We are a toy brand and want a walking, talking remote-control humanoid robot for ages five and up, to sell beside our existing handset.
It will be made for us under contract by a toy moulder and assembler.

1. Volume is 100,000 a year. It is a mid-priced toy, so cost matters in every piece and every minute of labour.
2. It stands at least 240 mm tall and fits, arms down, in our window box: 310 mm high, 180 mm wide and 110 mm deep inside. Mass is 500 g at most.
3. On hard floors and table tops it travels at 0.15 m/s or more, and turns on the spot. It can also walk with a visible stride, its arms swinging against its legs. It must not fall over when it stops.
4. It obeys our handset (infrared, 940 nm, 38 kHz) from every side at 3 m, and reacts to a hand waved before its chest.
5. The face lights up with expressions, and the robot speaks. A child can pose the head, arms and hands, and they stay put.
6. It survives a 50 N push down on the head, 10 N in any direction at a hand, and a 0.9 m drop.
7. It runs at 3.7 V from a built-in rechargeable battery: 20 minutes of hard play, and a full charge within 3 hours. Charging is by a micro-USB B plug at 5 V, 500 mA at most. The plug's shell is 6.9 x 1.85 mm and its body up to 8.5 x 10.6 mm.
8. It is for dry indoor use and meets EN 71, ASTM F963 and IEC 62115. A child can't reach the battery without a tool.
9. The maker assembles by hand with screwdrivers and small presses. It has no ultrasonic welding, and its moulds take three slides at most.

# The design

**What the floor and the child ask for**

At the 500 g limit the robot weighs 4.9 N. The hard cases are a turn on the spot, a sudden stop, a 50 N push on the head and 10 N at a hand. Places below are in millimetres from the floor under the knees; y is forward.

**1. Walk without lifting a foot.** A true step must bring the weight over one foot. With the legs 27 mm off centre, that takes 4.9 N × 27 mm = 132 N·mm of sideways torque, plus further motors to lift and place the foot. Instead each boot is a small motor car. Both motors together make the robot glide, opposite directions turn it, and pulses in turn make it shuffle. Two motors do everything. One motor for both feet would be cheaper, but couldn't steer.

**2. Put the motors in the shins.** Motors in the torso would raise the weight and need shafts through hip and knee. In the shin, a 130-size motor stands upright 46 to 71 mm above the floor, and only two wires cross the joints.

**Keeping the torso upright on loose legs**

**3. Make each leg a parallelogram.** Hip and knee are 48 mm apart. A link of equal length runs 12.5 mm behind them, so the torso stays parallel to the boots. A simple hinged leg would fold. The legs swing 15 degrees each way, and each foot moves 48 × sin 15° = 12 mm.

**4. Tie the legs together.** A rocker between two levers on the hip shafts sends one leg back as the other goes forward. Both legs then shorten equally, and they can't lean over together and let the torso down. A slipping clutch here would let it fall, so there is none; ribs in the torso stop the levers at 15 degrees.

**5. Drive the arms from the same levers.** A fork on each lever moves a 24 mm crank on the shoulder shaft, which swings the arm about 25 degrees against its own leg. An O-ring between shaft and shoulder cap slips when a child forces the arm.

**6. Use steel through the hips.** Both hip shafts turn on one hardened 5 mm pin. Its EI is about five times that of a solid 10 mm acetal shaft (205,000 × 30.7 against 2,700 × 491 N·mm²). With 50 N on the head each leg takes about 27 N, 20.7 mm outside the frame: 27 × 20.7 / 12.3 = 45 MPa if the pin works alone. A 4 mm pin carries both links. The pelvis frame, in glass-filled nylon, is moulded round it.

**The foot drive**

**7. Choose the ratio between speed and grip.** If the centre of mass is over the hips, the drive wheels (19 mm behind) carry 27/46 of the weight, the idlers (27 mm ahead) the rest. Each foot's tyres grip with 0.8 × 1.44 N = 1.15 N, or 14 N·mm at the 12 mm wheel radius. With all the weight on the drive wheels, as in a hard start, it is 24 N·mm.

- The motor gives 0.7 N·mm at 10,000 rpm. A 26:10 crown stage and three 28:10 spur stages make 57:1. At 65% efficiency that is 26 N·mm and 175 rpm, or 0.22 m/s.
- One spur stage fewer gives only about 9 N·mm, less than the tyres can hold.
- One more drops the speed to 0.08 m/s, below the brief.

The gears are module 0.5, on 2 mm steel pins, the wheels' axle and the motor's shaft, in a closed case that also holds the motor.

**8. Set the stance for stopping.** With the centre of mass near hip height, 140 mm up, the idlers 27 mm ahead allow 9.81 × 27/140 = 1.9 m/s² of braking. A skid under each heel, 0.6 mm off the floor, catches the robot when it rocks back 2 degrees.

**Joints that stay where a child puts them**

**9. Squeeze an O-ring in each posed joint.** Plain plastic faces would depend on how hard a screw was driven, and would loosen with wear. Neck, shoulders, elbows and wrists each have a 1.5 mm cord in a gap of 1.1 to 1.3 mm, set by moulded faces. Moulded stops limit the neck, the arm's raise and the elbow.

**Hearing, speaking and charging**

**10. Look out at chest and head.** Two infrared emitters stand either side of a receiver behind three chest ports, and see a waving hand. Black tubes reach down to the board and the receiver, so light can't cross between them. A second receiver in the head hears the handset from the sides and behind. The face has 26 dots behind a smoked visor; a 28 mm speaker plays through the back of the helmet.

**11. Box the battery in.** A 600 mAh pouch cell, 6 x 25 x 41.5 mm, lies against the back behind a screwed holder, with 1 mm to swell. At the supply's 1.5 A peak it lasts 0.6/1.5 h = 24 minutes. The charger takes 0.3 A. A flat of 8.9 x 11 mm round the charging socket takes the plug's body.

**12. Lead the wires so that they can be laid.** Two run down each leg, in an open groove under the hip shaft. Eight pass through the hollow neck; the arms have none. Loops before the cell holder let the chest be held 40 mm off while the plugs go in.

**Making it at 100,000 a year**

- Shells: injection-moulded ABS in two halves, with 1.8 mm walls. A stepped lip 1.2 mm deep aligns each shell's seam. With no welding, screws close them, mostly from behind or the inner side.
- Levers, links, rocker, shoulder shafts, gear cases, crown and axle gears, wheels and idlers: moulded acetal, which runs well on steel pins. On itself, where levers meet rocker and cranks, it wears faster: grease or nylon levers are to be settled by a life test. Motor pinions and compound gears: moulded nylon.
- Visor and light pipe: smoked polycarbonate from polished cavities.
- Tyres: moulded TPE, stretched onto the wheels.
- Wheel axles: headed steel wire, knurled for the press fits.
- Bought: motors, cell, speaker, electronic parts, dowel pins, nine O-rings and 44 tapping screws, all of 2.3 mm thread.

**Order of assembly**

1. Press pinion and axle gear home. Fill and close each gear case, then press on the wheels.
2. Close the boots round drive, idler and link, and the thighs round the knees. Lay the wires and push in the hip levers.
3. Put hip axle and rocker on the pelvis frame, and slide on the legs.
4. Close the forearms round the hands, the upper arms round the elbows, and the helmet round face, speaker and neck.
5. Fit handle, charging board, battery and legs to the rear torso. Drop in the shoulder shafts and the head.
6. Plug in the chest, the cell last; test, and close it. Close the shoulder caps round the arms.

For service, three screws from behind open the torso.

**Check against the brief**

1. Cost: not costed; pieces, moulds and labour must be priced before release. The many pieces and 44 screws are the price of joints that move and pose.
2. Size: met, at 275 mm high (240 to 310), about 155 wide with the arms down (180 at most) and 88 deep (110). Mass: an estimated 440 g, to be weighed.
3. Speed: met by calculation, 0.22 m/s at the motor's rated point against 0.15. Stride and arm swing: the geometry allows them. Walking, turning and stopping without a fall: to be tested.
4. Handset range and hand sensing: to be tested.
5. Face and voice: provided for, but the dots' LEDs and the boards' chips aren't modelled; to be tested. Holding a pose: to be tested.
6. Push, hand load and drop: to be tested. In the push the hip axle sees 45 MPa, or 90 if one leg takes it all, and hardened steel bears over 1,000. The elbow's small stop is worked hardest in the arm; its stress at 10 N must be worked out.
7. Voltage: met, by a 3.7 V cell. Play time: 24 minutes on nominal capacity, to be tested. Charging: 0.3 A, within the 500 mA; 2 hours at full current plus the taper, to be tested. Plug: it fits the recess, but its body stops just over 1 mm short of the socket, so its grip is to be tested; if weak, it needs a taller socket.
8. Standards: to be tested. Battery out of reach: met, behind screws.
9. Maker's limits: met on welding and slides; no piece needs more than three slides. Trims, port surround, light pipe, visor, face mask, speaker and hand guards are glued and leads soldered, which the maker has yet to confirm.

Trade-offs I accept:

- Play of 0.15 mm at one link pivot, 12.7 mm from the hip, shows as 1.6 mm at the top of the head.
- There are no brakes or encoders. Moves are timed, and the path will drift. Only friction in gears and motor holds the standing foot, against up to 2.45 N × tan 15° × 12 mm = 8 N·mm at full stride. That it does isn't shown: the drive's back-driving torque must be measured.
- The soles clear the floor by only 1.5 mm, so this is no robot for carpets.

design.py (build123d, millimetres) builds the pieces and their assembly, and ends with product, the parts list, where each made piece names the folder of its shop programs. Its other words: bodies: what moves as one, the first standing still; joins: how the copies of a body hold; joints: a tree, each at 0 in the pose drawn; holds_by: the pair that keeps a setting, or hand, or load; stops: copies that meet at the end of a range; loops: pins that close a linkage; couples: gears, screws, belts and cables; rolls: how it runs on the floor; cables: drawn only; order: each copy with the way it comes from, and how far; show: about six seconds of the product at work; along: threaded on before the wire is fixed; yearly: how many are made in a year; spec: the ratings, loads, sizes and flows of such a product; drives: what moves each axis; tools: tool points with their payload. Part 1 of 4:

FILE: design.py
"""Space Bot: a remote-controlled toy humanoid. It faces +y; its right side is +x. Its handset is a separate controller, and no part of this design."""
import math
from collections import namedtuple
from functools import cache

from build123d import *


# ---- Mouldings and fastenings
WALL = 1.8
SEAM = 0.15  # each shell's rim stands this far off the parting, which gives the seam its line; the bosses bear
LIP, LIP_LAND, LIP_PLAY = 1.2, 0.88, 0.06  # the step that closes a seam: the tongue's reach past the parting, the wall outside it, and the room between
PAST = 2  # notches and rooms run this far past the parting, through the tongue
LEAN = 0.03  # draft of the skins, mm a mm
DRAFT = 0.7  # of bosses, ribs and bores, degrees
FAR = 40  # beyond any shell
PLAY, END_PLAY = 0.25, 0.4  # between moulded pieces that run on each other; along a shaft, where several sizes add up
SNUG = 0.15  # in the pivots of the legs, whose play the head would show
SEAT, BOND = 0.05, 0.1  # between pieces that lie on each other, and that are cemented
LEAD_IN = 0.3
PILOT_D, CLEAR_D, PILOT_L = 1.8, 2.6, 19  # for 2.3 mm tapping screws; the deepest core pin
BOARD_PILOT = 5.3  # keeps the tip of a board's screw off the floor
WELL_D, WELL_WALL, WELL_FLOOR = 5.2, 1.2, 1.5
POST_D, SPIGOT, POST_TIP = 4.2, 1.0, 1.3  # a post reaches POST_TIP past the parting, SPIGOT deep into the socket under its screw
PEG_D, PEG_L, PEG_BOSS_D = 2.0, 2.5, 4.0
RIB = 1.2
CORD, SQUEEZED = 1.5, 1.2  # cord of the friction rings, free and fitted

# ---- Axes
LEG_X, HIP_Z, KNEE_Z = 27, 140, 92
THIGH_L = HIP_Z - KNEE_Z
LINK_Y, LINK_Z = -12.5, 2  # the link's pivots, from the hip and from the knee
HIP_SWING = 15
ARM_X, ARM_Z, SHOULDER_TILT = 43, 209, 18  # the shoulder's axis rises outward through the arm's pivot
UPPER_ARM_L, FOREARM_L = 36, 36
ARM_OUT, ELBOW_BEND, NECK_TURN = (10, 45), (0, 60), 30
HEAD_Z = 246
POSE = {1: dict(out=15.5, bend=12, twist=-55), -1: dict(out=10.5, bend=24, twist=20)}
HEAD_TURN = -2

# ---- Skins: rows of half sections, each point (across, out from the parting)
Form = namedtuple("Form", "axes rows blend edge ends taper", defaults=((0.3, 0.3), 0.6))  # axes: along, across, pull; blends at the rows and in the section; the ends' bevels and lean


def bevelled(at, low, high, out, bevel, lean=2 * LEAN):
    """A row from low to high across, that stands out by out; bevel: its facets (at low, at high, outward)."""
    flank = out - bevel[2]
    return at, ((low, 0), (low + lean * flank, flank), (low + bevel[0], out), (high - bevel[1], out), (high - lean * flank, flank), (high, 0))


def bowed(at, half, flank, facet, edge, crown):
    """A symmetric row: the flank's depth, where the facet ends (across, depth), and the depth in the middle."""
    side = ((half, 0), (half - LEAN * flank, flank), (facet, edge), (0.45 * facet, crown))
    return at, (*((-a, u) for a, u in side), *side[::-1])


BROW = ((-24, 0), (-23.6, 10), (-22.4, 20), (-10, 25), (6, 25), (19.5, 19.5), (27.5, 10), (28.7, 0))
BROW_SIDE = ((-20.5, 0), (-20.1, 9), (-19, 17), (-9, 22.5), (5, 22.5), (16.5, 17), (23.3, 9), (24.3, 0))
NAPE = ((-24, 0), (-23.6, 12), (-19, 22.5), (-8, 29), (7, 29), (17.5, 22.3), (27.2, 23), (28.7, 0))
NAPE_HORN = (*NAPE[:6], (28.1, 23), NAPE[7])
NAPE_SIDE = ((-20.5, 0), (-20.1, 9), (-16, 19), (-7, 25), (6, 25), (14.5, 21.8), (23.7, 22), (24.3, 0))
HELMET_X, HELMET_EDGE_X, HORN_X = 23, 18.2, 11.5
HELMET = {1: Form("XZY", ((-HELMET_X, BROW_SIDE), (-HELMET_EDGE_X, BROW), (HELMET_EDGE_X, BROW), (HELMET_X, BROW_SIDE)), 1.6, 20, (0, 0), 0.35),
          -1: Form("XZY", ((-HELMET_X, NAPE_SIDE), (-HELMET_EDGE_X, NAPE_HORN), (-HORN_X, NAPE), (HORN_X, NAPE), (HELMET_EDGE_X, NAPE_HORN), (HELMET_X, NAPE_SIDE)),
                   1.6, (0, 20, 20, 20, 20, 0.8, 1.2, 0), (0, 0), 0.35)}

TORSO_ROWS = (  # height over the hip, half width, then flank, facet, edge and crown of the back and of the chest
    (-13, 9, (3, 6, 6.5, 7.5), (3, 6, 6.5, 7.5)),
    (-9.5, 15, (8, 11, 12, 13.5), (7, 11, 10.5, 12)),
    (-2.5, 17.3, (15.5, 13.8, 18, 18.8), (10, 13, 14, 15.5)),
    (15.5, 17.3, (15, 13.8, 17.5, 18.5), (11, 13.5, 15.5, 17.5)),
    (17.3, 25.3, (12, 19, 16.3, 18.3), (10, 19, 15, 17.5)),
    (22, 25, (10, 19, 15, 17.3), (9, 19, 15.5, 18.5)),
    (28, 30.2, (10, 21, 16.5, 19), (10, 22, 17, 21)),
    (37, 33, (11, 23, 19, 21.7), (11, 25, 19, 23)),
    (49, 36.3, (11, 27, 20, 23.3), (11, 29, 18.5, 24)),
    (65, 31.1, (11, 25, 19, 22), (10, 25, 17, 22)),
    (78.5, 26.7, (8, 20.5, 14, 16.5), (7, 21, 11.5, 15)),
    (81.5, 19.5, (7, 15, 11.5, 13.5), (6, 15.5, 9.5, 11.5)))
TORSO_BLEND = (3, 4, 2.5, 0.6, 0.6, 1.2, 3, 3, 1.2, 7, 1.5, 1)
TORSO = {-1: Form("ZXY", tuple(bowed(z, half, *back) for z, half, back, _ in TORSO_ROWS), TORSO_BLEND, (0, 1.5, 1, 9, 9, 1, 1.5, 0)),
         1: Form("ZXY", tuple(bowed(z, half, *chest) for z, half, _, chest in TORSO_ROWS), TORSO_BLEND, (0, 2.5, 2.5, 9, 9, 2.5, 2.5, 0))}
TORSO_TOP, PELVIS_X = TORSO_ROWS[-1][0], TORSO_ROWS[2][1]

CAP_FACE = -11.2  # along the shoulder's axis, from the arm's pivot
CAP = Form("XZY", (bevelled(CAP_FACE, -17.5, 15.6, 13.5, (6, 9, 5.5)), bevelled(-1, -17.5, 15.6, 14.5, (6, 10, 6.5)), bevelled(8.3, -14, 12, 12.8, (5, 9, 6)),
                   bevelled(13, -10, 6.5, 9.8, (4, 6, 4.5)), bevelled(15.3, -6.5, 1, 6, (2.5, 2.5, 3))), (1.2, 9, 9, 9, 2), 9, (0, 1), 0.5)

ARM_HUB_Y = 6.5
ARM_HUB_X = 6  # depth of the inner half, which ends under the pivot
ARM_HUB_ROWS = {1: ((-24, 5.7, 2.5), (-15.5, 5.7, 2.5), (-9, 9.8, 4), (-1.5, 10.2, 4), (3.5, 7, 2.8), (10.3, 4, 1.8)),  # height, depth, facet
                -1: ((-24, ARM_HUB_X, 2), (-11, ARM_HUB_X, 2), (-5.3, 3.3, 1.1))}
ARM_HUB = {side: Form("ZYX", tuple(bevelled(z, -ARM_HUB_Y, ARM_HUB_Y, out, (bevel, bevel, facet), LEAN) for z, out, facet in ARM_HUB_ROWS[side]), blend, edge)
           for side, bevel, blend, edge in ((1, 2.8, 4, 2.5), (-1, 2.4, 1.5, 1.5))}
BICEPS = Form("ZYX", (bevelled((-32.5, -27.5), -13, 12, 10.6, (3, 3, 2.6)), bevelled((-22, -23), -13, 12, 10, (3, 3, 2.6)), bevelled(-17.7, -8.8, 8.8, 8, (3, 3, 2.6))), 1, 0.8)
FOREARM = Form("ZYX", (bevelled(-FOREARM_L, -7.5, 7.5, 8.3, (3, 3, 3)), bevelled(-28, -9.5, 9, 9.5, (3.3, 3.3, 3)), bevelled(-19, -12.5, 11.5, 12.2, (4, 4, 3.8)),
                       bevelled((-5, -11), -13, 12.5, 12.5, (4, 4, 3.8)), bevelled((-0.5, -7.5), -11, 10, 11, (3.5, 3.5, 3.3))), (1, 4, 5, 1, 1), 0.9)
GUARD_H = 19.5
GUARD = Form("YXZ", (bevelled(-11.2, -8.2, 10.5, GUARD_H - 4, (2.2, 4, 5)), bevelled(-8, -9.4, 12, GUARD_H, (2.8, 5, 8)), bevelled(8, -9.4, 12, GUARD_H, (2.8, 5, 8)),
                     bevelled(11.2, -8.2, 10.5, GUARD_H - 4, (2.2, 4, 5))), 1.2, 1.2, (0.3, 0.3), 0.4)

THIGH_ROWS = (  # height over the hip (rear, front), rear, front, then the outer and the inner half's depth
    ((-36.5, -46.5), -13, 21, 13.3, 15.5), ((-28, -33), -16.5, 22, 12.8, 16.8), ((-17, -18), -18, 19.5, 11, 15), ((-12.5, -14), -18, 18.5, 10.3, 9.2),
    (3, -16.5, 14, 8.4, 9.2), (11, -11.5, 9.5, 7, 9.2), (15.3, -5.5, 4.5, 4.8, 8))
THIGH_BLEND = (1.2, 6, 1, 1, 6, 3, 2)
THIGH = {1: Form("ZYX", tuple(bevelled(z, rear, front, out, (4, 4, 2.8)) for z, rear, front, out, _ in THIGH_ROWS), THIGH_BLEND, 0.9),
         -1: Form("ZYX", tuple(bevelled(z, rear, front, out, (4, 4, 3.2)) for z, rear, front, _, out in THIGH_ROWS), THIGH_BLEND, 0.9)}

SOLE_Z, SOLE_RISE = 1.5, 0.6  # the sole clears the floor by SOLE_Z, and stands proud of the foot
FOOT = Form("ZYX", (bevelled(SOLE_Z + SOLE_RISE, -35, 45, 20.3, (8, 15, 8.5)), bevelled(6.5, -38, 49, 22.5, (8, 16, 9)), bevelled(21, -38, 49, 22.5, (8, 17, 9)),
                    bevelled(32, -36.8, 37.5, 21.7, (7, 13, 8)), bevelled(39.5, -34.5, 26, 19.3, (6, 8, 6.5))), (2, 3, 9, 6, 1.5), (0, 2.5, 3, 14, 14, 0), (0.3, 3), 0.5)
SHIN = Form("ZYX", (bevelled(33, -25.5, 13, 14, (4, 4, 4)), bevelled(42, -32.5, 19.3, 20.6, (5.5, 5, 4.8)), bevelled(54, -30, 19, 20.6, (5.5, 5, 4.8)),
                    bevelled(70, -21, 17.5, 17.3, (5, 4.5, 4)), bevelled(80, -17, 19.5, 17, (4.5, 4.5, 3.8)), bevelled((87, 85), -13, 15, 15.8, (4, 4, 3.5))), (1, 1, 7, 7, 1.2, 1.2), 1.1)
TONGUE = Form("ZYX", (bevelled(29, 8, 32.5, 10.8, (3, 3, 2.8)), bevelled(39.5, 8, 29, 9.4, (3, 3, 2.8)), bevelled(45.5, 8, 22.5, 8, (3, 3, 2.8))), 2.5, 1.2)
KNEE_BLOCK = Form("ZYX", (bevelled(82.5, -18.5, -2, 10.5, (2.2, 2.2, 2)), bevelled(87, -22.5, -2, 10.7, (2.2, 2.2, 2)), bevelled((95.7, 92), -22, -2, 10.7, (2.2, 2.2, 2)),
                          bevelled((99.7, 95.5), -19.8, -2, 10.2, (2.2, 2.2, 2))), 1.2, 0.9)

# ---- Head, from the ears' axis; half outlines are mirrored about the middle
CHIN_Z = BROW[0][0]
VISOR_X, VISOR_Z, VISOR_R, VISOR_SUNK, VISOR_CHIN = 16, (-20.3, 23.5), 5.5, 0.2, 17
VISOR_TAB, VISOR_TAB_T = (17.5, -14, 13), 1.2  # half width, from, to
EAR_R, EAR_FACE_R, EAR_SIDE, EAR_H, EAR_DISH_R, EAR_DISH = 18.2, 14, 3.2, 6.5, 10, 0.8
EAR_WALL, EAR_HOOK_W, EAR_HOOK = 1.6, 7, 1.4
EAR_LIGHT_X, EAR_LIGHT_LEGS, HEAD_RECEIVER = 12.9, 10, (0, -11.5)  # behind the face board
HELMET_SCREWS = ((-18.4, 20.3), (18.4, 20.3))
HELMET_PEGS = ((-19.7, -16), (19.7, -16))
SHIELD, SHIELD_RISE = ((4.3, -3.2), (13.3, 18)), 1.4
SHIELD_DISH = ((0.6, 4.6), (2.8, 9.7), (4.4, 11.9), (4.5, 13.2), (1.3, 13.5), (0.7, 14.2))
VENTS, VENT_W = ((5, 8.9, 13.2), (-0.3, 5.8, 12.4), (-5.7, 2.2, 11.8)), 2.5  # height, inner and outer end
SPEAKER_D, SPEAKER_Y, SPEAKER_RIM = 28, -20.3, 2
MASK_Y, MASK_T, MASK_GAP, MASK_POST, MASK_HOLE = 14.4, 1.4, 2, 4.2, 1.5
MASK = ((15, -16.5), (19.2, -12.3), (19.2, 11.5), (15, 15.5))
MASK_RIBS, MASK_RIB_X = (-8.5, 8.5), 17.9
EYE_X, EYE_Z, DOT_PITCH, MOUTH_Z = 6.9, 5, (3.5, 2.5), -8
FACE_DOTS = (*((side * EYE_X + i * DOT_PITCH[0], EYE_Z + j * DOT_PITCH[1]) for side in (-1, 1) for i in (-1, 0, 1) for j in range(-1, 2 if i else 3)),
             *(((i - (2 - row) / 2) * DOT_PITCH[0], MOUTH_Z - row * DOT_PITCH[1]) for row in range(3) for i in range(3 - row)))
BOARD_T, BOARD_HOLE = 1.2, 2.6
FACE_BOARD, FACE_SCREWS = ((15, -16), (18, -13), (18, 12), (15, 15)), ((-12.5, -10.5), (12.5, -10.5))
NECK_D, NECK_BORE, NECK_FLANGE_D, NECK_FLANGE, NECK_AF = 11, 7.4, 15, 2.1, 13
NECK_LUG_R, NECK_LUG, NECK_STOP_T = 10.5, 28, 2.4  # the lug's reach and angle, and the ribs that it meets
NECK_SHELF = (4, 6)  # under the neck's lower flange: half width, and how far it ends from the parting
CHIN_HOOK_X, CHIN_HOOK_Z, CHIN_HOOK_T = (12.6, 17.2), -21.55, 1.2  # the snap hooks that hold the helmet's chin shut
CHIN_BARB_Y, CHIN_BARB, CHIN_CATCH = (-7.6, -10.4), 1.15, 60  # where a barb begins and ends, its height, and the slope of its catch

# ---- Torso, from the hips' axis
TORSO_SCREWS = ((-19, 74.3), (19, 74.3), (0, 13))
TORSO_PEGS = ((-29.5, 49.5), (29.5, 49.5))
RELIEF, SUNK = 0.7, 0.5
BACK_PANEL = ((9.6, 49.8), (15.8, 57.5), (11.9, 62.5))
BACK_RIBS, BACK_RIB_W = (((12.6, 57.6), (8.8, 52.3)), ((10.5, 59.8), (6.5, 54))), 1.3
SPINE = ((4.8, 27.8), (7.4, 34), (4.3, 43.6))
LOINS = ((8.6, 34.2), (21, 33.4), (25.5, 38), (24, 45.5), (5.7, 45.5))
LOIN_TABS = ((12.6, 28.4), (16.5, 25.3), (21.5, 27), (21, 32), (16, 32.6))
BACK_BELT, BACK_BELT_RISE = ((10.2, 3.3), (15, 11), (15.2, 17.8), (23, 18.3), (23, 21), (15, 21.3), (9, 11)), 1.2
SEAT_CROWN = ((9.9, 10.3), (16, 20.6), (9.3, 23.8))
SEAT_DISH = ((6.8, 17.8), (10.3, 19.9), (7.2, 21.5))
TAIL = ((5.5, -8), (4.6, -1.5))
FLANK_GROOVE = ((23.5, 33.9), (35, 39.6), (35, 40.9), (23.5, 35.2))
WELL_CHANNEL_W, HANDLE_DISH_W = 4.5, 8.4
COLLAR = ((3.2, 68.2), (4.1, 72.9), (11.6, 73.8), (17, 78.6), (15, 83))
BELLY = ((3, 17), (5.2, 25), (4.2, 27.8))
GROIN = ((13.9, 9), (13.7, -1.2), (8.4, -5.4), (7.9, -4.7), (12.8, -0.8), (13, 9))
RIBS_FRONT = ((8, 28), (15, 26), (22.5, 32), (18.5, 35), (9.5, 35))
CHEST_PLATE = ((8, 40.7), (10.5, 37), (16.5, 37), (30, 51), (21.5, 78.2), (18.3, 78.2), (12, 73), (4.8, 72.2), (3.9, 67.3))
PECTORAL = ((8, 43), (16, 40.3), (26.8, 51.6), (20.5, 73.3), (12.5, 70.8), (8.5, 70.3), (6.8, 60))
CHEST_T, CHEST_PEGS, CHEST_RING_D = 1.3, ((-19.5, 52), (19.5, 52)), 11.6
BELT = ((4.2, -4), (7.5, -1), (7.5, 7), (12, 11), (13.2, 17.8), (22.5, 18.2), (22.5, 21), (14.5, 21.5), (11.7, 24.5), (6.5, 24.5), (3.9, 15.6))
BUCKLE = ((4.3, 9.8), (6.5, 12), (10.8, 12.3), (12.3, 19), (10.6, 23.2), (7.6, 23.2), (4.9, 14.4))
BELT_SHIELD = ((4, -3), (6.6, -0.5), (6.6, 6.2), (10.3, 10.4), (8.6, 13.4), (4.8, 13.4), (3.1, 11.8))
BELT_T, BELT_PEGS = 1.2, ((-9.3, 19.5), (9.3, 19.5), (0, 2))
PORT_Z, PORT_PITCH, PORT_D, PORT_BORE, PORT_Y = 52, 10.5, (6.6, 7.6, 6.6), 4, (19.4, 26.6)
PORT_BAR_W, PORT_BAR_Y = 1.4, 25.9
SHROUD_D, PIPE_FLANGE_D, PIPE_FLANGE_Y = 6.2, 5.4, (17.7, 18.9)  # the tubes round the emitters, and the light pipe's foot over the receiver's lens
KEY_Z = {"mode": 62, "power": 32.6}
KEY_SHAPE = {"mode": ((3, -3.2), (3.7, 3.2)), "power": ((2.3, -3.7), (4.5, 0), (2.3, 3.7))}
KEY_TOP = {"mode": 24.8, "power": 23.6}
KEY_FLANGE, KEY_TRAVEL, SWITCH_H = 1.2, 0.25, 5
KEY_FLOAT = 0.55  # free room before a key's flange, so that no sum of tolerances holds the switch down
HANDLE_X, HANDLE_Z, HANDLE_Y, HANDLE_D, HANDLE_BEND, HANDLE_FOOT_D = 13.1, 70.3, -30, 4.4, 5, 6.6
HANDLE_SEAT, HANDLE_FOOT = -18.6, 6
HANDLE_PAD, HANDLE_PAD_DRAFT, HANDLE_SPOT_D = 3, 15, 4.8  # in the sloping back, a pad gives each foot a flat seat, and a spot face its screw's head
USB_X, USB_Z, USB_OPENING, LAMP_Z, LAMP_HOLE = -21, 63.4, (3.6, 8.8), 56.6, 1.8  # the opening passes a micro-USB B plug's shell, 6.9 x 1.85
USB_FLAT, USB_FLAT_Y = (8.9, 11), -20.8
MAIN_Y, MAIN_SCREWS = 12, ((-15.5, 64), (15.5, 64), (11, 33))  # the board's rear face
MAIN_BOARD = ((14, 28), (16, 30), (16, 43), (21, 45), (21, 67), (18, 70))
KEY_Y = MAIN_Y + BOARD_T + SWITCH_H
CHARGE_Y = -12.2  # the board's front face
CHARGE_SCREWS, CHARGE_PEG = ((-24.7, 56.6), (-16.9, 65.6)), (-22, 48.8)  # the socket stands between the screws, which take a plug's push
CHARGE_BOARD = ((-14.4, 52), (-14.4, 69), (-24.4, 69), (-27.8, 59), (-27.8, 54), (-25.5, 46.3), (-19.4, 46.3), (-19.4, 49.5))
CELL_RIBS, CELL_SWELL = (-9, -3, 3, 9), 1  # they close the cell's pocket behind, and leave it room to swell
CELL_T, CELL_W, CELL_L, CELL_Y, CELL_Z, TAPE_T = 6, 25, 41.5, -14.4, 50, 1  # cell 602540, its rear face and its middle
HOLDER_Y, HOLDER_T, HOLDER_WALL, HOLDER_LUG_W = CELL_Y + CELL_T + TAPE_T, 1.4, 1.35, 5.2  # the rear face of its floor
HOLDER_SCREWS, HOLDER_PILOT, CELL_LEADS = ((-16.8, 46.5), (16.8, 46.5)), 6, (-9.5, -7.5)
FENCE_Y, FENCE_Z = 1, 52  # keeps the wires' loops out of the linkage

# ---- Linkage in the torso
HIP_D, HIP_SQUARE, HIP_STUB_D, HIP_END = 10, 8.2, 9.55, 33.9  # the shaft's flats run through both halves of the thigh
HIP_AXLE_D, HIP_AXLE_L = 5, 55  # both hips turn on one steel axle
WIRE_GROOVE_W, WIRE_GROOVE_R = 2.4, 3.65  # open, along the underside of the hip shaft
HIP_START, HIP_BEARING_X, HIP_BEARING_TOP = 6.6, (7, 8.4), 7.6  # the shaft's inner end, and the ribs that carry it
LEVER_X, LEVER_T, LEVER_W, LEVER_HUB_R, LEVER_BEND, LEVER_TOP, FORK_X = 12.1, 3, 10, 7, (24.5, 30.5), 42, 17.8
STOP_Z = 9
BALL_D, BALL_NECK = 4, 2.2
ROCKER_Z, ROCKER_ARM, ROCKER_T, ROCKER_HUB_D, ROCKER_BALL_D, ROCKER_CORE_D = 20.5, 14.1, 3.2, 9, 5, 1.4
ROCKER_WEB = ((1.5, 4.2), (13.6, 1.6))  # from the hub into the ball: place, half width
LINK_PIN_D, LINK_PIN_L, SLEEVE_D, SLEEVE_X = 4, 60, 5.8, 23.7  # one steel pin carries both links; the frame is moulded round it
SLIT_PAD, SLIT_PAD_Y = (13.9, 16.4, -3, 9.6), -9  # thickens the pelvis wall where the sleeve bears on it
FRAME_T, FRAME_RIB_X, FRAME_X, FRAME_FRONT, FRAME_LOW, FRAME_WEB_Y = 2, 4.4, 6.3, 4.3, -4.6, -7.9
FRAME_SCREW, FRAME_TAB, FRAME_TAB_T = (0, -5.6), (3.6, -8.4), 1.8  # the tab's half width and its end
SHAFT_D, SHAFT_BORE, COLLAR_D, SHAFT_FLANGE_D, SHAFT_FLANGE, TORSO_FACE = 10, 6, 15, 14.6, 1.8, -12.55
BEARING_L, BEARING_PAD = 3.2, 9  # the walls of torso and cap are this thick round the shoulder shaft, and so far above and below it
CLUTCH_D, CLUTCH_GROOVE = 9, 2  # the cap slips on this ring when a child forces the arm
CRANK = ((2, -26.4), (2.6, -22), (5.6, -1.5), (4.6, 3.8), (1.8, 5.6), (-1.8, 5.6), (-4.6, 3.8), (-5.6, -1.5), (-2.6, -22), (-2, -26.4))
CRANK_X, CRANK_T, CRANK_L, CRANK_BALL_X = -28, 2.6, 24, -32.5

# ---- Arms
CAP_MOUTH = ((-13, -14.6), (-8.6, -14.6), (-1.9, -8.4), (4, -5.6), (9.7, -4), (19, -1), (19, -22), (-13, -22))
PIVOT_D, RING_SEAT_D, CAP_JOINT = 5, 8.8, -8
EYE_R, EYE_T, EYE_PAD_Z = 4.9, 2.7, (-9.5, 9.5)
CAP_PEG, CAP_WEB, CAP_LEDGE_Z = (8.3, 7.7), 2, (7.7, 10)
ELBOW_R, ELBOW_X, CHEEK_R, CHEEK_X, CHEEK_DISH = 8, 7.3, 8.3, 11.5, (5.6, 1)
CHEEK_WEB, CHEEK_WEB_X = ((-6.5, 3), (4.2, 3), (4.2, 11), (-8, 11)), 10.3  # from the elbow
ELBOW_JOINT, ELBOW_LUG_R, ELBOW_LUG, ELBOW_LUG_AT = -6.2, 7.6, 30, 290  # the stop lug's reach, angle and direction
ELBOW_THROAT = ((-6.8, 3), (3.9, 3), (3.9, 9), (-6.8, 9))  # squares off the edges round the knuckle
FOREARM_THROAT = ((-5.6, -10), (3.6, -10), (3.6, -2), (-5.6, -2))  # joins the rooms of forearm and knuckle
CHEEK_ROOT = ((-7.5, 5.8), (6.5, 8.5), (6.5, 13), (-7.5, 13))  # thickens the wall that carries a cheek
BICEPS_RIB_Y, BICEPS_RIB_Z = (5.1, 6.4), (-30, -18.6)  # carry the hub's walls on to the cheeks
BICEPS_SCREW, HUB_SCREW, FOREARM_SCREW, FOREARM_PEG = (0, -23), (0, -10.8), (0, -27.3), (0, -19)
WRIST_D, WRIST_BORE, WRIST_FLANGE_D, WRIST_FLANGE_Z, FLANGE_T, WRIST_COLLAR_D = 6, 3.2, 9, 3.05, 1.3, 11.2
GUARD_HEM = ((-14, -5.5), (-4, -6.5), (4, -11.5), (7.3, -17), (8, -24), (-14, -24))
GUARD_SLOTS, GUARD_SLOT_W, GUARD_SLOT_X, GUARD_SLOT_Z = (-4.2, 0, 4.2), 1.9, 10.9, 6
FINGER_CREASE = ((13, -21.8), (9.4, -21.8), (8.8, -25), (2.2, -29), (-10.5, -28.4), (-10.5, -34), (13, -34))
FINGER_JOINTS, FINGER_JOINT_D = ((5.4, -28.1), (-3, -29.6)), 1.2
PALM = ((-6.1, -5.8), (6.1, -5.8), (8, -10), (8.4, -22), (-1.5, -22), (-2, -19), (-6.3, -14), (-6.5, -10))
PALM_POCKET, PALM_FLOOR_X, FINGER_ROOT_X = ((-7.2, -20.5), (7.2, -20.5), (7.2, -7.3), (-7.2, -7.3)), 5.6, 1  # the palm is cored out from its inner side
FINGERS = ((10.4, -20), (9.6, -25.5), (2.4, -29.8), (-9.3, -29.3), (-9, -25.2), (1.4, -25.7), (5.9, -23), (6.3, -20))
THUMB = ((-1.5, -9.8), (-6.5, -8.3), (-10.5, -12), (-10.8, -19), (-7, -19.5), (-5.8, -16.8), (-1.5, -15))
PALM_Y, FINGERS_Y, THUMB_Y, FINGER_GAP, KNUCKLE = 8.6, 10.4, (6.6, 10.6), 1.2, ((7.9, -22.3), 3)

# ---- Legs
KNEE_R, KNEE_X, DISC_R, DISC_X, DISC_DISH_R = 9.3, 9, 10.6, 17.8, 5.5
KNEE_JOINT, KNEE_ROOT_D = -6.5, 7
HIP_BOSS_D, HIP_BOSS_X = 13.2, {1: 3.55, -1: -2.5}  # the hip shaft's sockets, and where they end
HIP_RIB_Y, HIP_RIB_Z, HIP_RIB_X = (3.6, 5), (-16, 14), -3.6  # brace the inner socket
THIGH_PANEL = ((-9.5, -22), (15, -22), (16.5, -35.5), (-7.5, -33.5))
THIGH_SCREW, THIGH_PEG = (10, -28), (10.5, -7)
HIP_NOTCH, KNEE_SLOT_Z = (-8.3, -6.7, 11), -29  # the link shows here: front, bottom, top; and the lower slot's top
LINK = ((-5.2, 2.2), (-5.2, -2.8), (0.3, -8), (0.3, -32), (-4.6, -38.5), (-4.2, -50), (-1.8, -52.2), (1.8, -52.2), (4.2, -50), (4.5, -40), (6.3, -33), (6.3, -9), (5.2, 2.2), (2.2, 5.2), (-2.2, 5.2))
LINK_W, LINK_WEB, LINK_RIM, LINK_POST_D = 6.2, 1.8, 1.4, 4
ANKLE_Y, ANKLE_Z, ANKLE_R, ANKLE_X, ANKLE_RINGS = -9, 36, 13, {1: 24.7, -1: 23.4}, (9, 4.5)
SOLE = ((-45, -2), (56, -2), (56, 31), (36, 31), (31, 20), (19, 16), (13, 10), (-31, 10), (-35.5, 12.5), (-37, 16.5), (-45, 16.5))
WELT, WELT_RISE = ((-45, 8), (56, 8), (56, 39), (33, 39), (29, 32), (22, 23), (10, 18), (-22, 18), (-30, 22), (-35, 28.5), (-45, 28.5)), 0.3
BOOT_SCREWS = (((-29, 31.5), FOOT, 180), ((42, 12.5), FOOT, 0), ((13.8, 51), SHIN, 0))  # place, skin, and the way to the wall that ties it
KNEE_THROAT = ((-13, 79), (6.5, 79), (6.5, 91.5), (-13, 91.5))  # joins the rooms of shin, block and knuckle
BOOT_PEG = (12.8, 77)
SKID, SKID_X = ((-35.6, 2.8), (-35, 0.6), (-34, 0.6), (-31.5, 2.2), (-33, 2.8)), 5  # under the heel: it catches the robot when it rocks back by 2 degrees
WIRE_NOTCH = (0.5, 5.5, 2)  # in the knee's knuckle: from, to, half width
PAD = ((-9.5, 4), (-5.5, 8.5), (1, 8.5), (6.5, 3), (13.5, -18), (13.5, -31), (9, -35), (-1, -35), (-7, -29), (-11, -12))
PAD_T = 3.2
PAD_NOTCH = ((6.5, -5), (13, -5), (16, -15), (9.8, -15))
PAD_PEG, PAD_SCREW_X = (2, -27), 10.1
PAD_GROOVES = tuple(((-3.5 + k, -17 - 4 * k), (7.5 + k, -19 - 4 * k)) for k in range(3))

# ---- Foot drive, from the floor under the knee
MODULE, PRESSURE, SHIFT, DEDENDUM, BACKLASH = 0.5, 20, 0.3, 1.25, 0.05
PINION_TEETH, CROWN_TEETH, SPUR_TEETH = 10, 26, 28
ADDENDUM = {PINION_TEETH: 1, CROWN_TEETH: 0.9, SPUR_TEETH: 0.9}
RATIO = CROWN_TEETH / PINION_TEETH * (SPUR_TEETH / PINION_TEETH) ** 3
CENTRES, TRAIN_ANGLES = MODULE * (PINION_TEETH + SPUR_TEETH) / 2, (20, 50, 90)  # from the axle up to the crown gear
AXLE_D, AXLE_L, AXLE_Y, PRESS, RUN_BORE = 2, 30, -19, 0.08, 2.2  # all press fits are on knurls, and go home against a stop
AXLE_END_D, AXLE_COLLAR_D, AXLE_COLLAR = 1.7, 3.2, 1  # the gear's bore clears the wheels' knurls, and stops at the collar
SPUR_W, PINION_W, GEAR_HUB_D = 2.2, 2.85, 3.75
GEAR_X = (3.75, 0.95, -1.7, -4.8)  # where axle gear, the two compound gears and the crown gear begin
CROWN_DISC, CROWN_FACE, CROWN_L, MOTOR_PINION_L, PINION_FLOOR = 1.5, (6.4, 7.2), 6.1, 5.5, 0.9  # the crown's rim runs clear of the next pin's boss
GATE_R, DIMPLE_D, DIMPLE = 3.4, 2, 0.5  # a compound gear's gate, from the axis, and the dimple that keeps its stub out of the next gear's teeth
TYRE_D, TYRE_BORE, RIM_D, WHEEL_X, WHEEL_W, WHEEL_HUB_D, WHEEL_LIP = 24, 18.5, 19, 9.4, 6.8, 5, 1
IDLER_Y, IDLER_D, IDLER_W, IDLER_PIN_L = 27, 20, 14, 24
MOTOR_D, MOTOR_FLATS, MOTOR_L, MOTOR_CAP, MOTOR_TABS, MOTOR_SHAFT, MOTOR_BOSS = 20.1, 15.1, 25, 5, 3, 9, (6.1, 1.6)  # motor 130
MOTOR_OVER = 13.9  # its face over the crown gear's axis
CASE = ((-28.3, 8), (-23.5, 2.8), (-14.5, 2.8), (-10.5, 4.9), (10, 4.9), (10, 17), (7.7, 22), (7.7, 72.6), (-15.6, 72.6), (-15.6, 47), (-23.2, 42), (-23.2, 28.5), (-28.3, 18))
CASE_WALL, CASE_X, CASE_PIN_L = 1.4, 9.1, 16
PIN_ROOM = 0.3  # past each end of a gear's or idler's pin, which ISO 2338 lets be 0.5 over its length
CASE_SCREWS, CASE_PEGS, CASE_PEG_D = ((-18.6, 38), (5.8, 9.1)), ((-4, 60), (-4, 41)), 3.4

# ---- Bought parts and wires
SCREW_D, SCREW_HEAD, SCREW_POINT, WASHER_HEAD_D = 2.3, (4.4, 1.9), 1.8, 6
SWITCH_W, SWITCH_BODY_H, SWITCH_SPAN, BUTTON_D = 6, 3.5, 9, 3.5
LED_D, LED_H, LED_LEGS, LED_PITCH, RECEIVER = 3, 5.2, 7, 2.54, (4, 5, 2.6, 3.4)
USB_SHELL, USB_MOUTH, USB_H = (7.5, 2.5), (6.9, 1.85), 6.2  # micro-USB B
SPEAKER_H, SPEAKER_TRAY, SPEAKER_FLOOR_D, SPEAKER_CUP_D, SPEAKER_TAGS = 5, 2.6, 22, 13.5, (1.35, -8.9, -3.9)
CELL_GUARD = 4.5
Series = namedtuple("Series", "name pitch ends width height mated")
PH, PICOBLADE = Series("JST PH", 2, 3.9, 4.5, 6, 8), Series("Molex PicoBlade", 1.25, 3, 3.2, 4.2, 5.7)
SOCKETS = {"cell": (PH, 2, (8.5, 14)), "right motor": (PH, 2, (-10, -12.6)), "left motor": (PH, 2, (10, -12.6)),  # behind the main board: series, ways, place
           "charge": (PICOBLADE, 3, (9, 7.5)), "speaker": (PICOBLADE, 2, (-8, 9.5)), "face": (PICOBLADE, 6, (-7, 15))}
FACE_SOCKET, LAMP, CHARGE_PADS = (0, 0.9), (0, LAMP_Z - USB_Z), ((3.1, -8.4), (3.1, -6.8), (3.1, -5.2))
POWER_WIRE, SIGNAL_WIRE = 0.9, 0.7
LOOP_Y, LOOP_R, CHEST_OPEN = -4.8, 3, 40  # every lead has a loop before the cell holder, so that it can be plugged in with the chest held this far off
LEAD_HOLD = (-CELL_W / 2 - END_PLAY - HOLDER_WALL - SIGNAL_WIRE / 2, HOLDER_Y + HOLDER_T + SIGNAL_WIRE / 2)  # a dot of hot melt holds the charge wires taut at the cell holder's edge, clear of the left shoulder's crank


# ================================================================ Modelling helpers
def mix(a, b, t):
    return a + (b - a) * t


def rounded(points, backs, closed):
    """Straights and parabolic blends along a polygon; backs: the share of each side that the blends at its start and its end take."""
    count, spans = len(points), []
    for i in range(count if closed else count - 1):
        a, b = points[i], points[(i + 1) % count]
        if closed or i:
            spans.append((mix(a, points[i - 1], backs[i - 1][1]), a, mix(a, b, backs[i][0])))
        if sum(backs[i]) < 0.999:
            spans.append((mix(a, b, backs[i][0]), mix(b, a, backs[i][1])))
    return spans


def shares(length, first, second):
    """What two blends take of a side; if little would be left between them, they meet."""
    a, b = min(first / length, 0.5), min(second / length, 0.5)
    return (a / (a + b), b / (a + b)) if a and b and a + b > 0.85 else (a, b)


def mitres(outline):
    """For each corner of a polygon, the step that moves both its sides in by 1."""
    points = [Vector(p[0], p[1]) for p in map(tuple, outline)]
    sides = list(zip(points, points[1:] + points[:1]))
    normals = [Vector(0, 0, math.copysign(1, sum(p.cross(q).Z for p, q in sides))).cross(b - a).normalized() for a, b in sides]
    return [(m + n) / (1 + m.dot(n)) for m, n in zip(normals[-1:] + normals, normals)]


def cage(form):
    """The form's contours, from the parting outward: each runs up one side of the rows and down the other."""
    rows = [[Vector(mix(*(at if isinstance(at, tuple) else (at, at)), (a - section[0][0]) / (section[-1][0] - section[0][0])), a, out) for a, out in section] for at, section in form.rows]
    levels, flanks = len(rows[0]) // 2, [(row[1] - row[0], row[-2] - row[-1]) for row in rows]
    for end, inner in ((0, 1), (-1, -2)):  # the ends lean in too
        rows[end] = [mix(p, q, (2 * LEAN * p.Z + form.ends[end] * (1 < k < 2 * levels - 2)) * form.taper / abs(q.X - p.X)) for k, (p, q) in enumerate(zip(rows[end], rows[inner]))]
    contours = [[row[k] for row in rows] + [row[-1 - k] for row in rows[::-1]] for k in range(levels)]
    flanks = [low for low, _ in flanks] + [high for _, high in flanks[::-1]]
    for i, (p, way, flank) in enumerate(zip(contours[0], mitres(contours[0]), flanks)):
        if i % len(rows) not in (0, len(rows) - 1):
            contours[1][i] = p + way * abs(flank.Y) + Vector(0, 0, flank.Z)
    return contours


def spine(contour):
    half = [mix(p, q, 0.5) for p, q in zip(contour[:len(contour) // 2], contour[::-1])]
    half[0], half[-1] = mix(half[0], half[1], 0.25), mix(half[-1], half[-2], 0.25)
    return half + half[::-1]


def sunk(contours, depth):
    """The contours moved in, so that every facet between them sinks by depth."""
    net, count, moved = contours + [spine(contours[-1])], len(contours[0]), []
    for k in range(1, len(contours)):
        moved.append([])
        for i, p in enumerate(net[k]):
            around = (net[k][(i + 1) % count] - p, net[k + 1][i] - p, net[k][i - 1] - p, net[k - 1][i] - p)
            normals = [around[j].cross(around[(j + 1) % 4]).normalized() for j in range(4)]
            step = sum(normals, Vector()).normalized()
            for _ in range(12):
                step += sum((n * (1 - n.dot(step)) for n in normals), Vector()) * 0.4
            moved[-1].append(p - step * depth)
    return [[Vector(p.X, p.Y) - way * (LEAN * p.Z) for p, way in zip(moved[0], mitres(moved[0]))]] + moved


def rim_blends(form):
    """What the blends take of each side of a form's contours."""
    rim, rows = cage(form)[0], len(form.rows)
    blend = form.blend if isinstance(form.blend, tuple) else (form.blend,) * rows
    up = [shares(((rim[i + 1] - rim[i]).length + (rim[-2 - i] - rim[-1 - i]).length) / 2, blend[i], blend[i + 1]) for i in range(rows - 1)]
    tips = [(min(blend[i] / (rim[i] - rim[-1 - i]).length, 0.4),) * 2 for i in (rows - 1, 0)]
    return [*up, tips[0], *(pair[::-1] for pair in up[::-1]), tips[1]]


def ways_of(form):
    return [Vector(*(float(name == axis) for axis in "XYZ")) for name in form.axes]


@cache
def skin(form, depth=0.0, side=1):
    """Lofts half a body through its rows, flat on the parting, with every crease blended; depth sinks the surface, or raises it if negative."""
    contours, rows, around, ways = cage(form), len(form.rows), rim_blends(form), ways_of(form)
    edge = form.edge if isinstance(form.edge, tuple) else (0, *(form.edge,) * (2 * len(contours) - 2), 0)
    net, outward = contours + [spine(contours[-1])], []
    for flank, radii in ((range(rows), edge), (range(rows, 2 * rows), edge[::-1])):
        lengths = [sum((b[i] - a[i]).length for i in flank) / rows for a, b in zip(net, net[1:])]
        outward.append([(min(radii[k] / length, 0.42), min(radii[k + 1] / length, 0.42) if k < len(contours) - 1 else 0) for k, length in enumerate(lengths)])
    if depth:
        contours = sunk(contours, depth)
        net = contours + [spine(contours[-1])]
    ribs = [rounded([ways[0] * c[i].X + ways[1] * c[i].Y + ways[2] * (side * c[i].Z) for c in net], outward[i >= rows], False)[:-1] for i in range(2 * rows)]
    for rib in ribs:  # a skin stops at the seam; a room runs on past it
        foot, top = rib[0]
        rib[0] = (mix(foot, top, (-PILOT_L / 2 if depth > 0 else SEAM) / abs(top.dot(ways[2]))), top)
    faces = []
    for band in zip(*ribs):
        curves = [rounded(list(points), around, True) for points in zip(*band)]
        faces += [Face.make_bezier_surface([list(span) for span in patch]) for patch in zip(*curves)]
    top = curves[-1]
    faces += [Face.make_bezier_surface([list(a), list(b[::-1])]) for a, b in zip(top[:len(top) // 2 - 1], top[-2::-1])]
    faces.append(Face(Wire([Edge.make_bezier(*span) for span in rounded([rib[0][0] for rib in ribs], around, True)])))
    return Solid(Shell(faces))


def plane(axis, at=0):
    """The sketch plane square to an axis, with the two other axes in their usual order: (y, z), (x, z) or (x, y)."""
    return {"X": Plane.YZ.offset(at), "Y": Plane.XZ.offset(-at), "Z": Plane.XY.offset(at)}[axis]


def point(axis, at, along):
    return plane(axis, along).from_local_coords(at)


def both(half):
    """A whole outline from its right half."""
    return (*half, *((-a, b) for a, b in half[::-1]))


def flipped(outline):
    return tuple((-a, b) for a, b in outline[::-1])


def pair(outline):
    return [outline, flipped(outline)]


def box(a0, a1, b0, b1):
    return (a0, b0), (a1, b0), (a1, b1), (a0, b1)


def inset(outline, by):
    """A polygon with each side moved in by so much."""
    return [tuple(Vector(p) + way * by)[:2] for p, way in zip(outline, mitres(outline))]


def prism(axis, outline, start, end, draft=0.0, radius=0.0):
    """A polygon, its corners rounded, extruded along an axis; it narrows toward the end by the draft, in degrees."""
    narrow, wires = abs(end - start) * math.tan(math.radians(draft)), []
    for along, corners in ((start, outline), (end, inset(outline, narrow))):
        wire = Wire.make_polygon([Vector(p) for p in corners])
        if radius:
            wire = Face(wire).fillet_2d(radius, wire.vertices()).outer_wire()
        wires.append(plane(axis, along).from_local_coords(wire))
    return Solid.make_loft(wires, ruled=True) if draft else Solid.extrude(Face(wires[0]), point(axis, (0, 0), end) - point(axis, (0, 0), start))


def turned(axis, at, profile):
    """A profile of (radius, along) revolved about an axis through a point."""
    across = plane(axis).x_dir
    face = Face(Wire.make_polygon([point(axis, at, along) + across * r for r, along in profile]))
    return Solid.revolve(face, 360, Axis(point(axis, at, 0), plane(axis).z_dir)).rotate(Axis(point(axis, at, 0), plane(axis).z_dir), 37)


def pin(axis, at, d, start, end, draft=DRAFT, tip=0.0):
    """A round boss or core pin, d across at its end and wider toward its start; tip: a chamfer at the end, or a flare if negative."""
    root, way = d / 2 + abs(end - start) * math.tan(math.radians(draft)), math.copysign(1, end - start)
    nose = [(d / 2, end - way * abs(tip)), (d / 2 - tip, end)] if tip else [(d / 2, end)]
    return turned(axis, at, [(0, start), (root, start), *nose, (0, end)])


def slot(axis, a, b, width, start, end):
    with BuildSketch(mode=Mode.PRIVATE) as outline:
        SlotCenterPoint(mix(Vector(a), Vector(b), 0.5), b, width)
    return Solid.extrude(plane(axis, start).from_local_coords(outline.sketch.face()), point(axis, (0, 0), end) - point(axis, (0, 0), start))


def polar(radius, angle, centre=(0, 0)):
    return centre[0] + radius * math.cos(math.radians(angle)), centre[1] + radius * math.sin(math.radians(angle))


def sector(radius, start, end, centre=(0, 0)):
    return centre, *(polar(radius, mix(start, end, k / 6), centre) for k in range(7))


def shifted(outline, a, b):
    return tuple((p + a, q + b) for p, q in outline)


def drafted(axis, outline, start, middle, end, radius=0.0, draft=1.0):
    """An extrusion that is widest at the parting between its ends."""
    return prism(axis, outline, middle, start, draft, radius) + prism(axis, outline, middle, end, draft, radius)


def clipped(shape, form, side, depth=WALL / 2):
    """What of a boss or rib lies under a skin."""
    return (shape & skin(form, depth, side)).solids()


def rib(form, side, outline, tip):
    """A rib that stands on a shell's inside; outline: its tip."""
    return clipped(prism(form.axes[2], inset(outline, -(FAR - abs(tip)) * math.tan(math.radians(DRAFT))), side * FAR, tip, DRAFT), form, side)


def raised(form, side, outlines, height, start=8, draft=2):
    """Panels that stand proud of a skin."""
    return [solid for outline in outlines for solid in clipped(prism(form.axes[2], outline, side * start, side * FAR, draft), form, side, -height)]


def engraved(form, side, cutters, depth=SUNK):
    """What of the cutters stands above a sunk skin."""
    return [cutter - skin(form, depth, side) for cutter in cutters]


Seam = namedtuple("Seam", "forms gaps knuckles", defaults=((),))  # gaps in the lip, and round parts of the outline: (place, diameter)


def seam_plate(seam, depth, start, end):
    """A shell's outline on the parting, moved in by depth, and extruded along the pull."""
    plates = [pin(seam.forms[0].axes[2], at, d - 2 * depth, start, end, 0) for at, d in seam.knuckles]
    for form in seam.forms:
        contours, (along, across, pull) = cage(form), ways_of(form)
        corners = [along * p.X + across * p.Y + pull * start for p in (mix(a, b, depth / WALL) for a, b in zip(contours[0], sunk(contours, WALL)[0]))]
        plates.append(Solid.extrude(Face(Wire([Edge.make_bezier(*span) for span in rounded(corners, rim_blends(form), True)])), pull * (end - start)))
    return plates[0] + plates[1:] if plates[1:] else plates[0]


def add_lip(seam, side):
    """The tongue on the outer or front half, or its rebate in the other; the room is cut afterwards."""
    if side > 0:
        plate, play = seam_plate(seam, LIP_LAND + LIP_PLAY, 2 * SEAM, -LIP), 2 * PLAY
    else:
        plate, play = seam_plate(seam, LIP_LAND, SEAM, -LIP - LIP_PLAY), 0
    add(plate - [pin(seam.forms[0].axes[2], at, d + play, -PAST, PAST, 0) for at, d in seam.gaps], mode=Mode.ADD if side > 0 else Mode.SUBTRACT)


def under(form, side, at):
    """How far from the parting a shell's inside lies at a place."""
    axis = form.axes[2]
    way = point(axis, (0, 0), side)
    return max(hit.dot(way) for hit, _ in skin(form, WALL, side).find_intersection_points(Axis(point(axis, at, 0), way)))


def well(axis, at, side, joint=None, post=POST_D, reach=SPIGOT):
    """The boss and the hollow for a screw that enters from that side; joint: where the other half's post ends in its socket."""
    joint = side * POST_TIP if joint is None else joint
    seat, mouth, flare = joint + side * WELL_FLOOR, joint - side * reach, FAR * math.tan(math.radians(DRAFT))
    hollow = turned(axis, at, [(0, mouth - side), (post / 2 + 0.1 + LEAD_IN, mouth - side), (post / 2 + 0.1 + LEAD_IN, mouth), (post / 2 + 0.1, mouth + side * LEAD_IN), (post / 2 + SEAT, joint),
                               (CLEAR_D / 2, joint), (CLEAR_D / 2, seat), (WELL_D / 2, seat), (WELL_D / 2 + flare, seat + side * FAR), (0, seat + side * FAR)])
    return pin(axis, at, WELL_D + 2 * WELL_WALL, side * FAR, mouth, tip=LEAD_IN), hollow


def pilot(axis, at, mouth, floor):
    """A core hole for a tapping screw, with its lead-in."""
    way = math.copysign(1, floor - mouth)
    depth, wide = min(abs(floor - mouth), PILOT_L), PILOT_D / 2 + 0.04
    floor, narrow = mouth + way * depth, wide - depth * math.tan(math.radians(DRAFT - 0.1))
    return turned(axis, at, [(0, mouth - way), (wide + LEAD_IN, mouth - way), (wide + LEAD_IN, mouth), (wide, mouth + way * LEAD_IN), (narrow, floor), (0, floor)])


def socket(axis, at, d, mouth, floor, draft=DRAFT):
    """A blind hole with a lead-in; it is d across at PEG_L inside its mouth."""
    way, slope = math.copysign(1, floor - mouth), math.tan(math.radians(draft))
    wide = d / 2 + PEG_L * slope
    return turned(axis, at, [(0, mouth - way * 0.02), (wide + 0.2, mouth - way * 0.02), (wide, mouth + way * 0.2), (wide - abs(floor - mouth) * slope, floor), (0, floor)])


def web(axis, at, way, width, side, start):
    """A rib that ties a boss to the wall in that direction, in degrees."""
    corners = [polar(width / 2, way + turn, polar(length, way, at)) for length, turn in ((0, 90), (0, -90), (8, -90), (8, 90))]
    return prism(axis, inset(corners, -FAR * math.tan(math.radians(DRAFT))), side * FAR, start, DRAFT)


Feature = namedtuple("Feature", "solids hollows")


def boss_on(form, side, at, boss, tie):
    return clipped(boss if tie is None else boss + web(form.axes[2], at, tie, 2.2, side, side * 0.6), form, side)


def screw_well(form, side, at, tie=None, **sizes):
    boss, hollow = well(form.axes[2], at, side, **sizes)
    return Feature(boss_on(form, side, at, boss, tie), [hollow])


def screw_post(form, side, at, tie=None, tip=None, d=POST_D, depth=None):
    """A post that takes a tapping screw; without a depth it is cored down to the wall."""
    axis, tip = form.axes[2], -side * POST_TIP if tip is None else tip
    floor = tip + side * depth if depth else side * (under(form, side, at) - 0.2)
    return Feature(boss_on(form, side, at, pin(axis, at, d, side * FAR, tip, tip=LEAD_IN), tie), [pilot(axis, at, tip, floor)])


def screw_joint(form, side, at, tie=None):
    """Screws enter from the inner side or from behind: the well in that half, the post in the other."""
    return (screw_post if side > 0 else screw_well)(form, side, at, tie)


def dowel(form, side, at, tie=None):
    """A locating peg on a boss, or in the other half the boss with its socket; the bosses bear on each other at the parting."""
    axis = form.axes[2]
    boss = boss_on(form, side, at, pin(axis, at, PEG_BOSS_D - 0.4 * (side > 0), side * FAR, 0), tie)
    if side > 0:
        return Feature([*boss, pin(axis, at, PEG_D - 0.05, side, -side * PEG_L, tip=LEAD_IN)], [])
    return Feature(boss, [socket(axis, at, PEG_D, 0, side * min(under(form, side, at) - 0.8, 4 * PEG_D))])


def add_features(*features):
    add([solid for feature in features for solid in feature.solids])
    add([hollow for feature in features for hollow in feature.hollows], mode=Mode.SUBTRACT)

def ring_groove(at, radius, face, side):
    """A shallow ring in a disc's face."""
    return turned("X", at, [(radius - 0.7, face + side * 0.1), (radius - 0.3, face - side * 0.5), (radius + 0.3, face - side * 0.5), (radius + 0.7, face + side * 0.1)])


def mirrored(piece):
    with BuildPart() as other:
        mirror(piece, about=Plane.YZ)
    return other.part


# ================================================================ Foot drive
AXLE = (AXLE_Y, TYRE_D / 2)
SHAFTS = [AXLE]  # axle, two compound gears, crown gear
for _angle in TRAIN_ANGLES:
    SHAFTS.append(polar(CENTRES, _angle, SHAFTS[-1]))
MOTOR_Y, MOTOR_Z = SHAFTS[-1][0], SHAFTS[-1][1] + MOTOR_OVER
IDLER = (IDLER_Y, IDLER_D / 2)
GEAR_ENDS = ((-CASE_X + CASE_WALL + PLAY, CASE_X - CASE_WALL - PLAY), *((x, x + SPUR_W + PINION_W) for x in GEAR_X[1:3]), (GEAR_X[3], GEAR_X[3] + CROWN_L))


def half_tooth(teeth, shift, radius):
    """Half the angle that an involute tooth spans at a radius."""
    pitch, pressure = MODULE * teeth / 2, math.radians(PRESSURE)
    roll = math.acos(min(pitch * math.cos(pressure) / radius, 1))
    return (MODULE * (math.pi / 2 + 2 * shift * math.tan(pressure)) - BACKLASH) / (2 * pitch) + math.tan(pressure) - pressure - math.tan(roll) + roll


@cache
def toothed(teeth):
    """A spur gear's outline; pinions are shifted out and wheels in by the same amount."""
    shift, pitch = SHIFT if teeth == PINION_TEETH else -SHIFT, MODULE * teeth / 2
    root, tip, base = pitch + MODULE * (shift - DEDENDUM), pitch + MODULE * (shift + ADDENDUM[teeth]), pitch * math.cos(math.radians(PRESSURE))
    flank = [(r, math.degrees(half_tooth(teeth, shift, r))) for r in (mix(max(base, root), tip, t) for t in (0, 0.4, 1))]
    with BuildSketch(mode=Mode.PRIVATE) as outline:
        with BuildLine():
            for k in range(teeth):
                at, step, foot = 360 * k / teeth, 360 / teeth, flank[0][1]
                for way in (-1, 1):
                    Line(polar(root, at + way * foot), polar(flank[0][0], at + way * foot))
                    ThreePointArc(*(polar(r, at + way * angle) for r, angle in flank))
                Line(polar(tip, at - flank[2][1]), polar(tip, at + flank[2][1]))
                Line(polar(root, at + foot), polar(root, at + step - foot))
        make_face()
    return outline.sketch


def bore(d, start, end, blind=False):
    """A gear's or wheel's bore along z, with a lead-in at its start."""
    way = math.copysign(0.2, end - start)
    floor = end if blind else end + way
    return turned("Z", (0, 0), [(0, start - way), (d / 2 + 0.2, start - way), (d / 2 + 0.2, start), (d / 2, start + way), (d / 2, floor), (0, floor)])


def gate_dimple(more=0.0):
    """In the back of a compound gear; more widens and deepens it."""
    return pin("Z", (GATE_R, 0), DIMPLE_D + more, -DIMPLE, DIMPLE + more, 20)


def make_motor_pinion():
    with BuildPart() as pinion:
        extrude(toothed(PINION_TEETH), MOTOR_PINION_L)
        add(bore(AXLE_D - PRESS, MOTOR_PINION_L, PINION_FLOOR, blind=True), mode=Mode.SUBTRACT)
    return pinion.part


def make_crown_gear():
    """A face gear: at each radius its teeth are the rack that the motor's pinion rolls on."""
    ratio, base = CROWN_TEETH / PINION_TEETH, MODULE * PINION_TEETH / 2 * math.cos(math.radians(PRESSURE))
    motor_axis, top = -GEAR_X[3], -GEAR_X[3] - MODULE * (PINION_TEETH / 2 + SHIFT - ADDENDUM[CROWN_TEETH])
    racks = []
    for radius in CROWN_FACE:
        rolling, pitch = radius / ratio, 2 * math.pi * radius / CROWN_TEETH
        half = lambda z: min(pitch / 2 - rolling * half_tooth(PINION_TEETH, SHIFT, rolling) - BACKLASH + (motor_axis - rolling - z) * math.tan(math.acos(base / rolling)), pitch / 2 - 0.16)
        racks.append(Wire.make_polygon([(radius, way * half(max(z, CROWN_DISC)), z) for way, z in ((-1, CROWN_DISC - 0.02), (1, CROWN_DISC - 0.02), (1, top), (-1, top))]))
    with BuildPart() as crown:
        Cylinder(CROWN_FACE[1] + 0.08, CROWN_DISC, align=(Align.CENTER, Align.CENTER, Align.MIN))
        with PolarLocations(0, CROWN_TEETH):
            add(Solid.make_loft(racks, ruled=True))
        extrude(toothed(PINION_TEETH), CROWN_L)
        add(bore(RUN_BORE, 0, CROWN_L), mode=Mode.SUBTRACT)
    return crown.part


def make_compound_gear():
    with BuildPart() as gear:
        extrude(toothed(SPUR_TEETH), SPUR_W)
        extrude(toothed(PINION_TEETH), SPUR_W + PINION_W)
        add([bore(RUN_BORE, 0, SPUR_W + PINION_W), gate_dimple()], mode=Mode.SUBTRACT)
    return gear.part


AXLE_HUB = (-6.15, 3.15)  # the axle gear's hub, from its wheel's face; the gate's stub on its short end clears the case, and the wheels take the thrust


def make_axle_gear():
    with BuildPart() as gear:
        extrude(toothed(SPUR_TEETH), SPUR_W)
        add([pin("Z", (0, 0), GEAR_HUB_D, SPUR_W / 2, end) for end in AXLE_HUB])
        add(bore(AXLE_D - PRESS, *AXLE_HUB), mode=Mode.SUBTRACT)
    return gear.part


def axle_profile():
    """Radius and place, from end to end."""
    end, step, stop, tip = AXLE_L / 2, WHEEL_X - 0.2, GEAR_X[0] + AXLE_HUB[0], AXLE_END_D / 2
    half = [(AXLE_D / 2, step - 0.1), (tip, step + 0.2), (tip, end - 0.2), (tip - 0.2, end), (0, end)]
    collar = [(AXLE_D / 2, stop - AXLE_COLLAR), (AXLE_COLLAR_D / 2, stop - AXLE_COLLAR), (AXLE_COLLAR_D / 2, stop), (AXLE_D / 2, stop)]
    return [*((r, -z) for r, z in half[::-1]), *collar, *half]


def make_axle():
    """Knurled where the wheels and the gear are pressed on."""
    with BuildPart() as axle:
        with BuildSketch(Plane.XZ):
            Polygon(*axle_profile(), align=None)
        revolve(axis=Axis.Z)
    return axle.part


def make_drive_wheel():
    rim, hub = RIM_D / 2, WHEEL_HUB_D / 2
    with BuildPart() as wheel:
        with BuildSketch(Plane.XZ):
            Polygon((0, 0), (rim + WHEEL_LIP, 0), (rim + WHEEL_LIP, WHEEL_LIP), (rim + 0.04, WHEEL_LIP), (rim - 0.03, WHEEL_W - LEAD_IN), (rim - LEAD_IN, WHEEL_W), (rim - RIB, WHEEL_W),
                    (rim - RIB - 0.1, CASE_WALL), (hub + 0.1, CASE_WALL), (hub, WHEEL_W), (0, WHEEL_W), align=None)
        revolve(axis=Axis.Z)
        add(bore(AXLE_END_D - PRESS, 0, AXLE_L / 2 - WHEEL_X, blind=True), mode=Mode.SUBTRACT)
    return wheel.part


def make_tyre():
    """Stretched on the wheel's rim."""
    with BuildPart() as tyre:
        Cylinder(TYRE_D / 2, WHEEL_W - WHEEL_LIP, align=(Align.CENTER, Align.CENTER, Align.MIN))
        chamfer(tyre.edges().filter_by(GeomType.CIRCLE), 0.5)
        Hole(TYRE_BORE / 2)
    return tyre.part


def make_idler():
    rim, hub, end = IDLER_D / 2, WHEEL_HUB_D / 2, IDLER_W / 2
    with BuildPart() as idler:
        with BuildSketch(Plane.XZ):
            Polygon((0, 0), (rim, 0), (rim - 0.08, end - 1), (rim - 0.6, end - 0.5), (rim - 1.6, end - 0.5), (rim - 1.7, 0.8), (hub + 0.1, 0.8), (hub, end), (0, end), align=None)
            mirror(about=Plane.XZ)
        revolve(axis=Axis.Z)
        add(bore(RUN_BORE, -end, end), mode=Mode.SUBTRACT)
    return idler.part


def case_room(side, depth):
    return prism("X", inset(CASE, depth), -side * POST_TIP, side * (CASE_X - depth), DRAFT, 3 - depth)


def case_notches(side):
    """For the motor's terminals and rear bearing."""
    top = MOTOR_Z + MOTOR_L
    return [prism("X", box(MOTOR_Y - 8.2, MOTOR_Y + 8.2, top - 0.5, top + 3), -side, side * 3.3)]
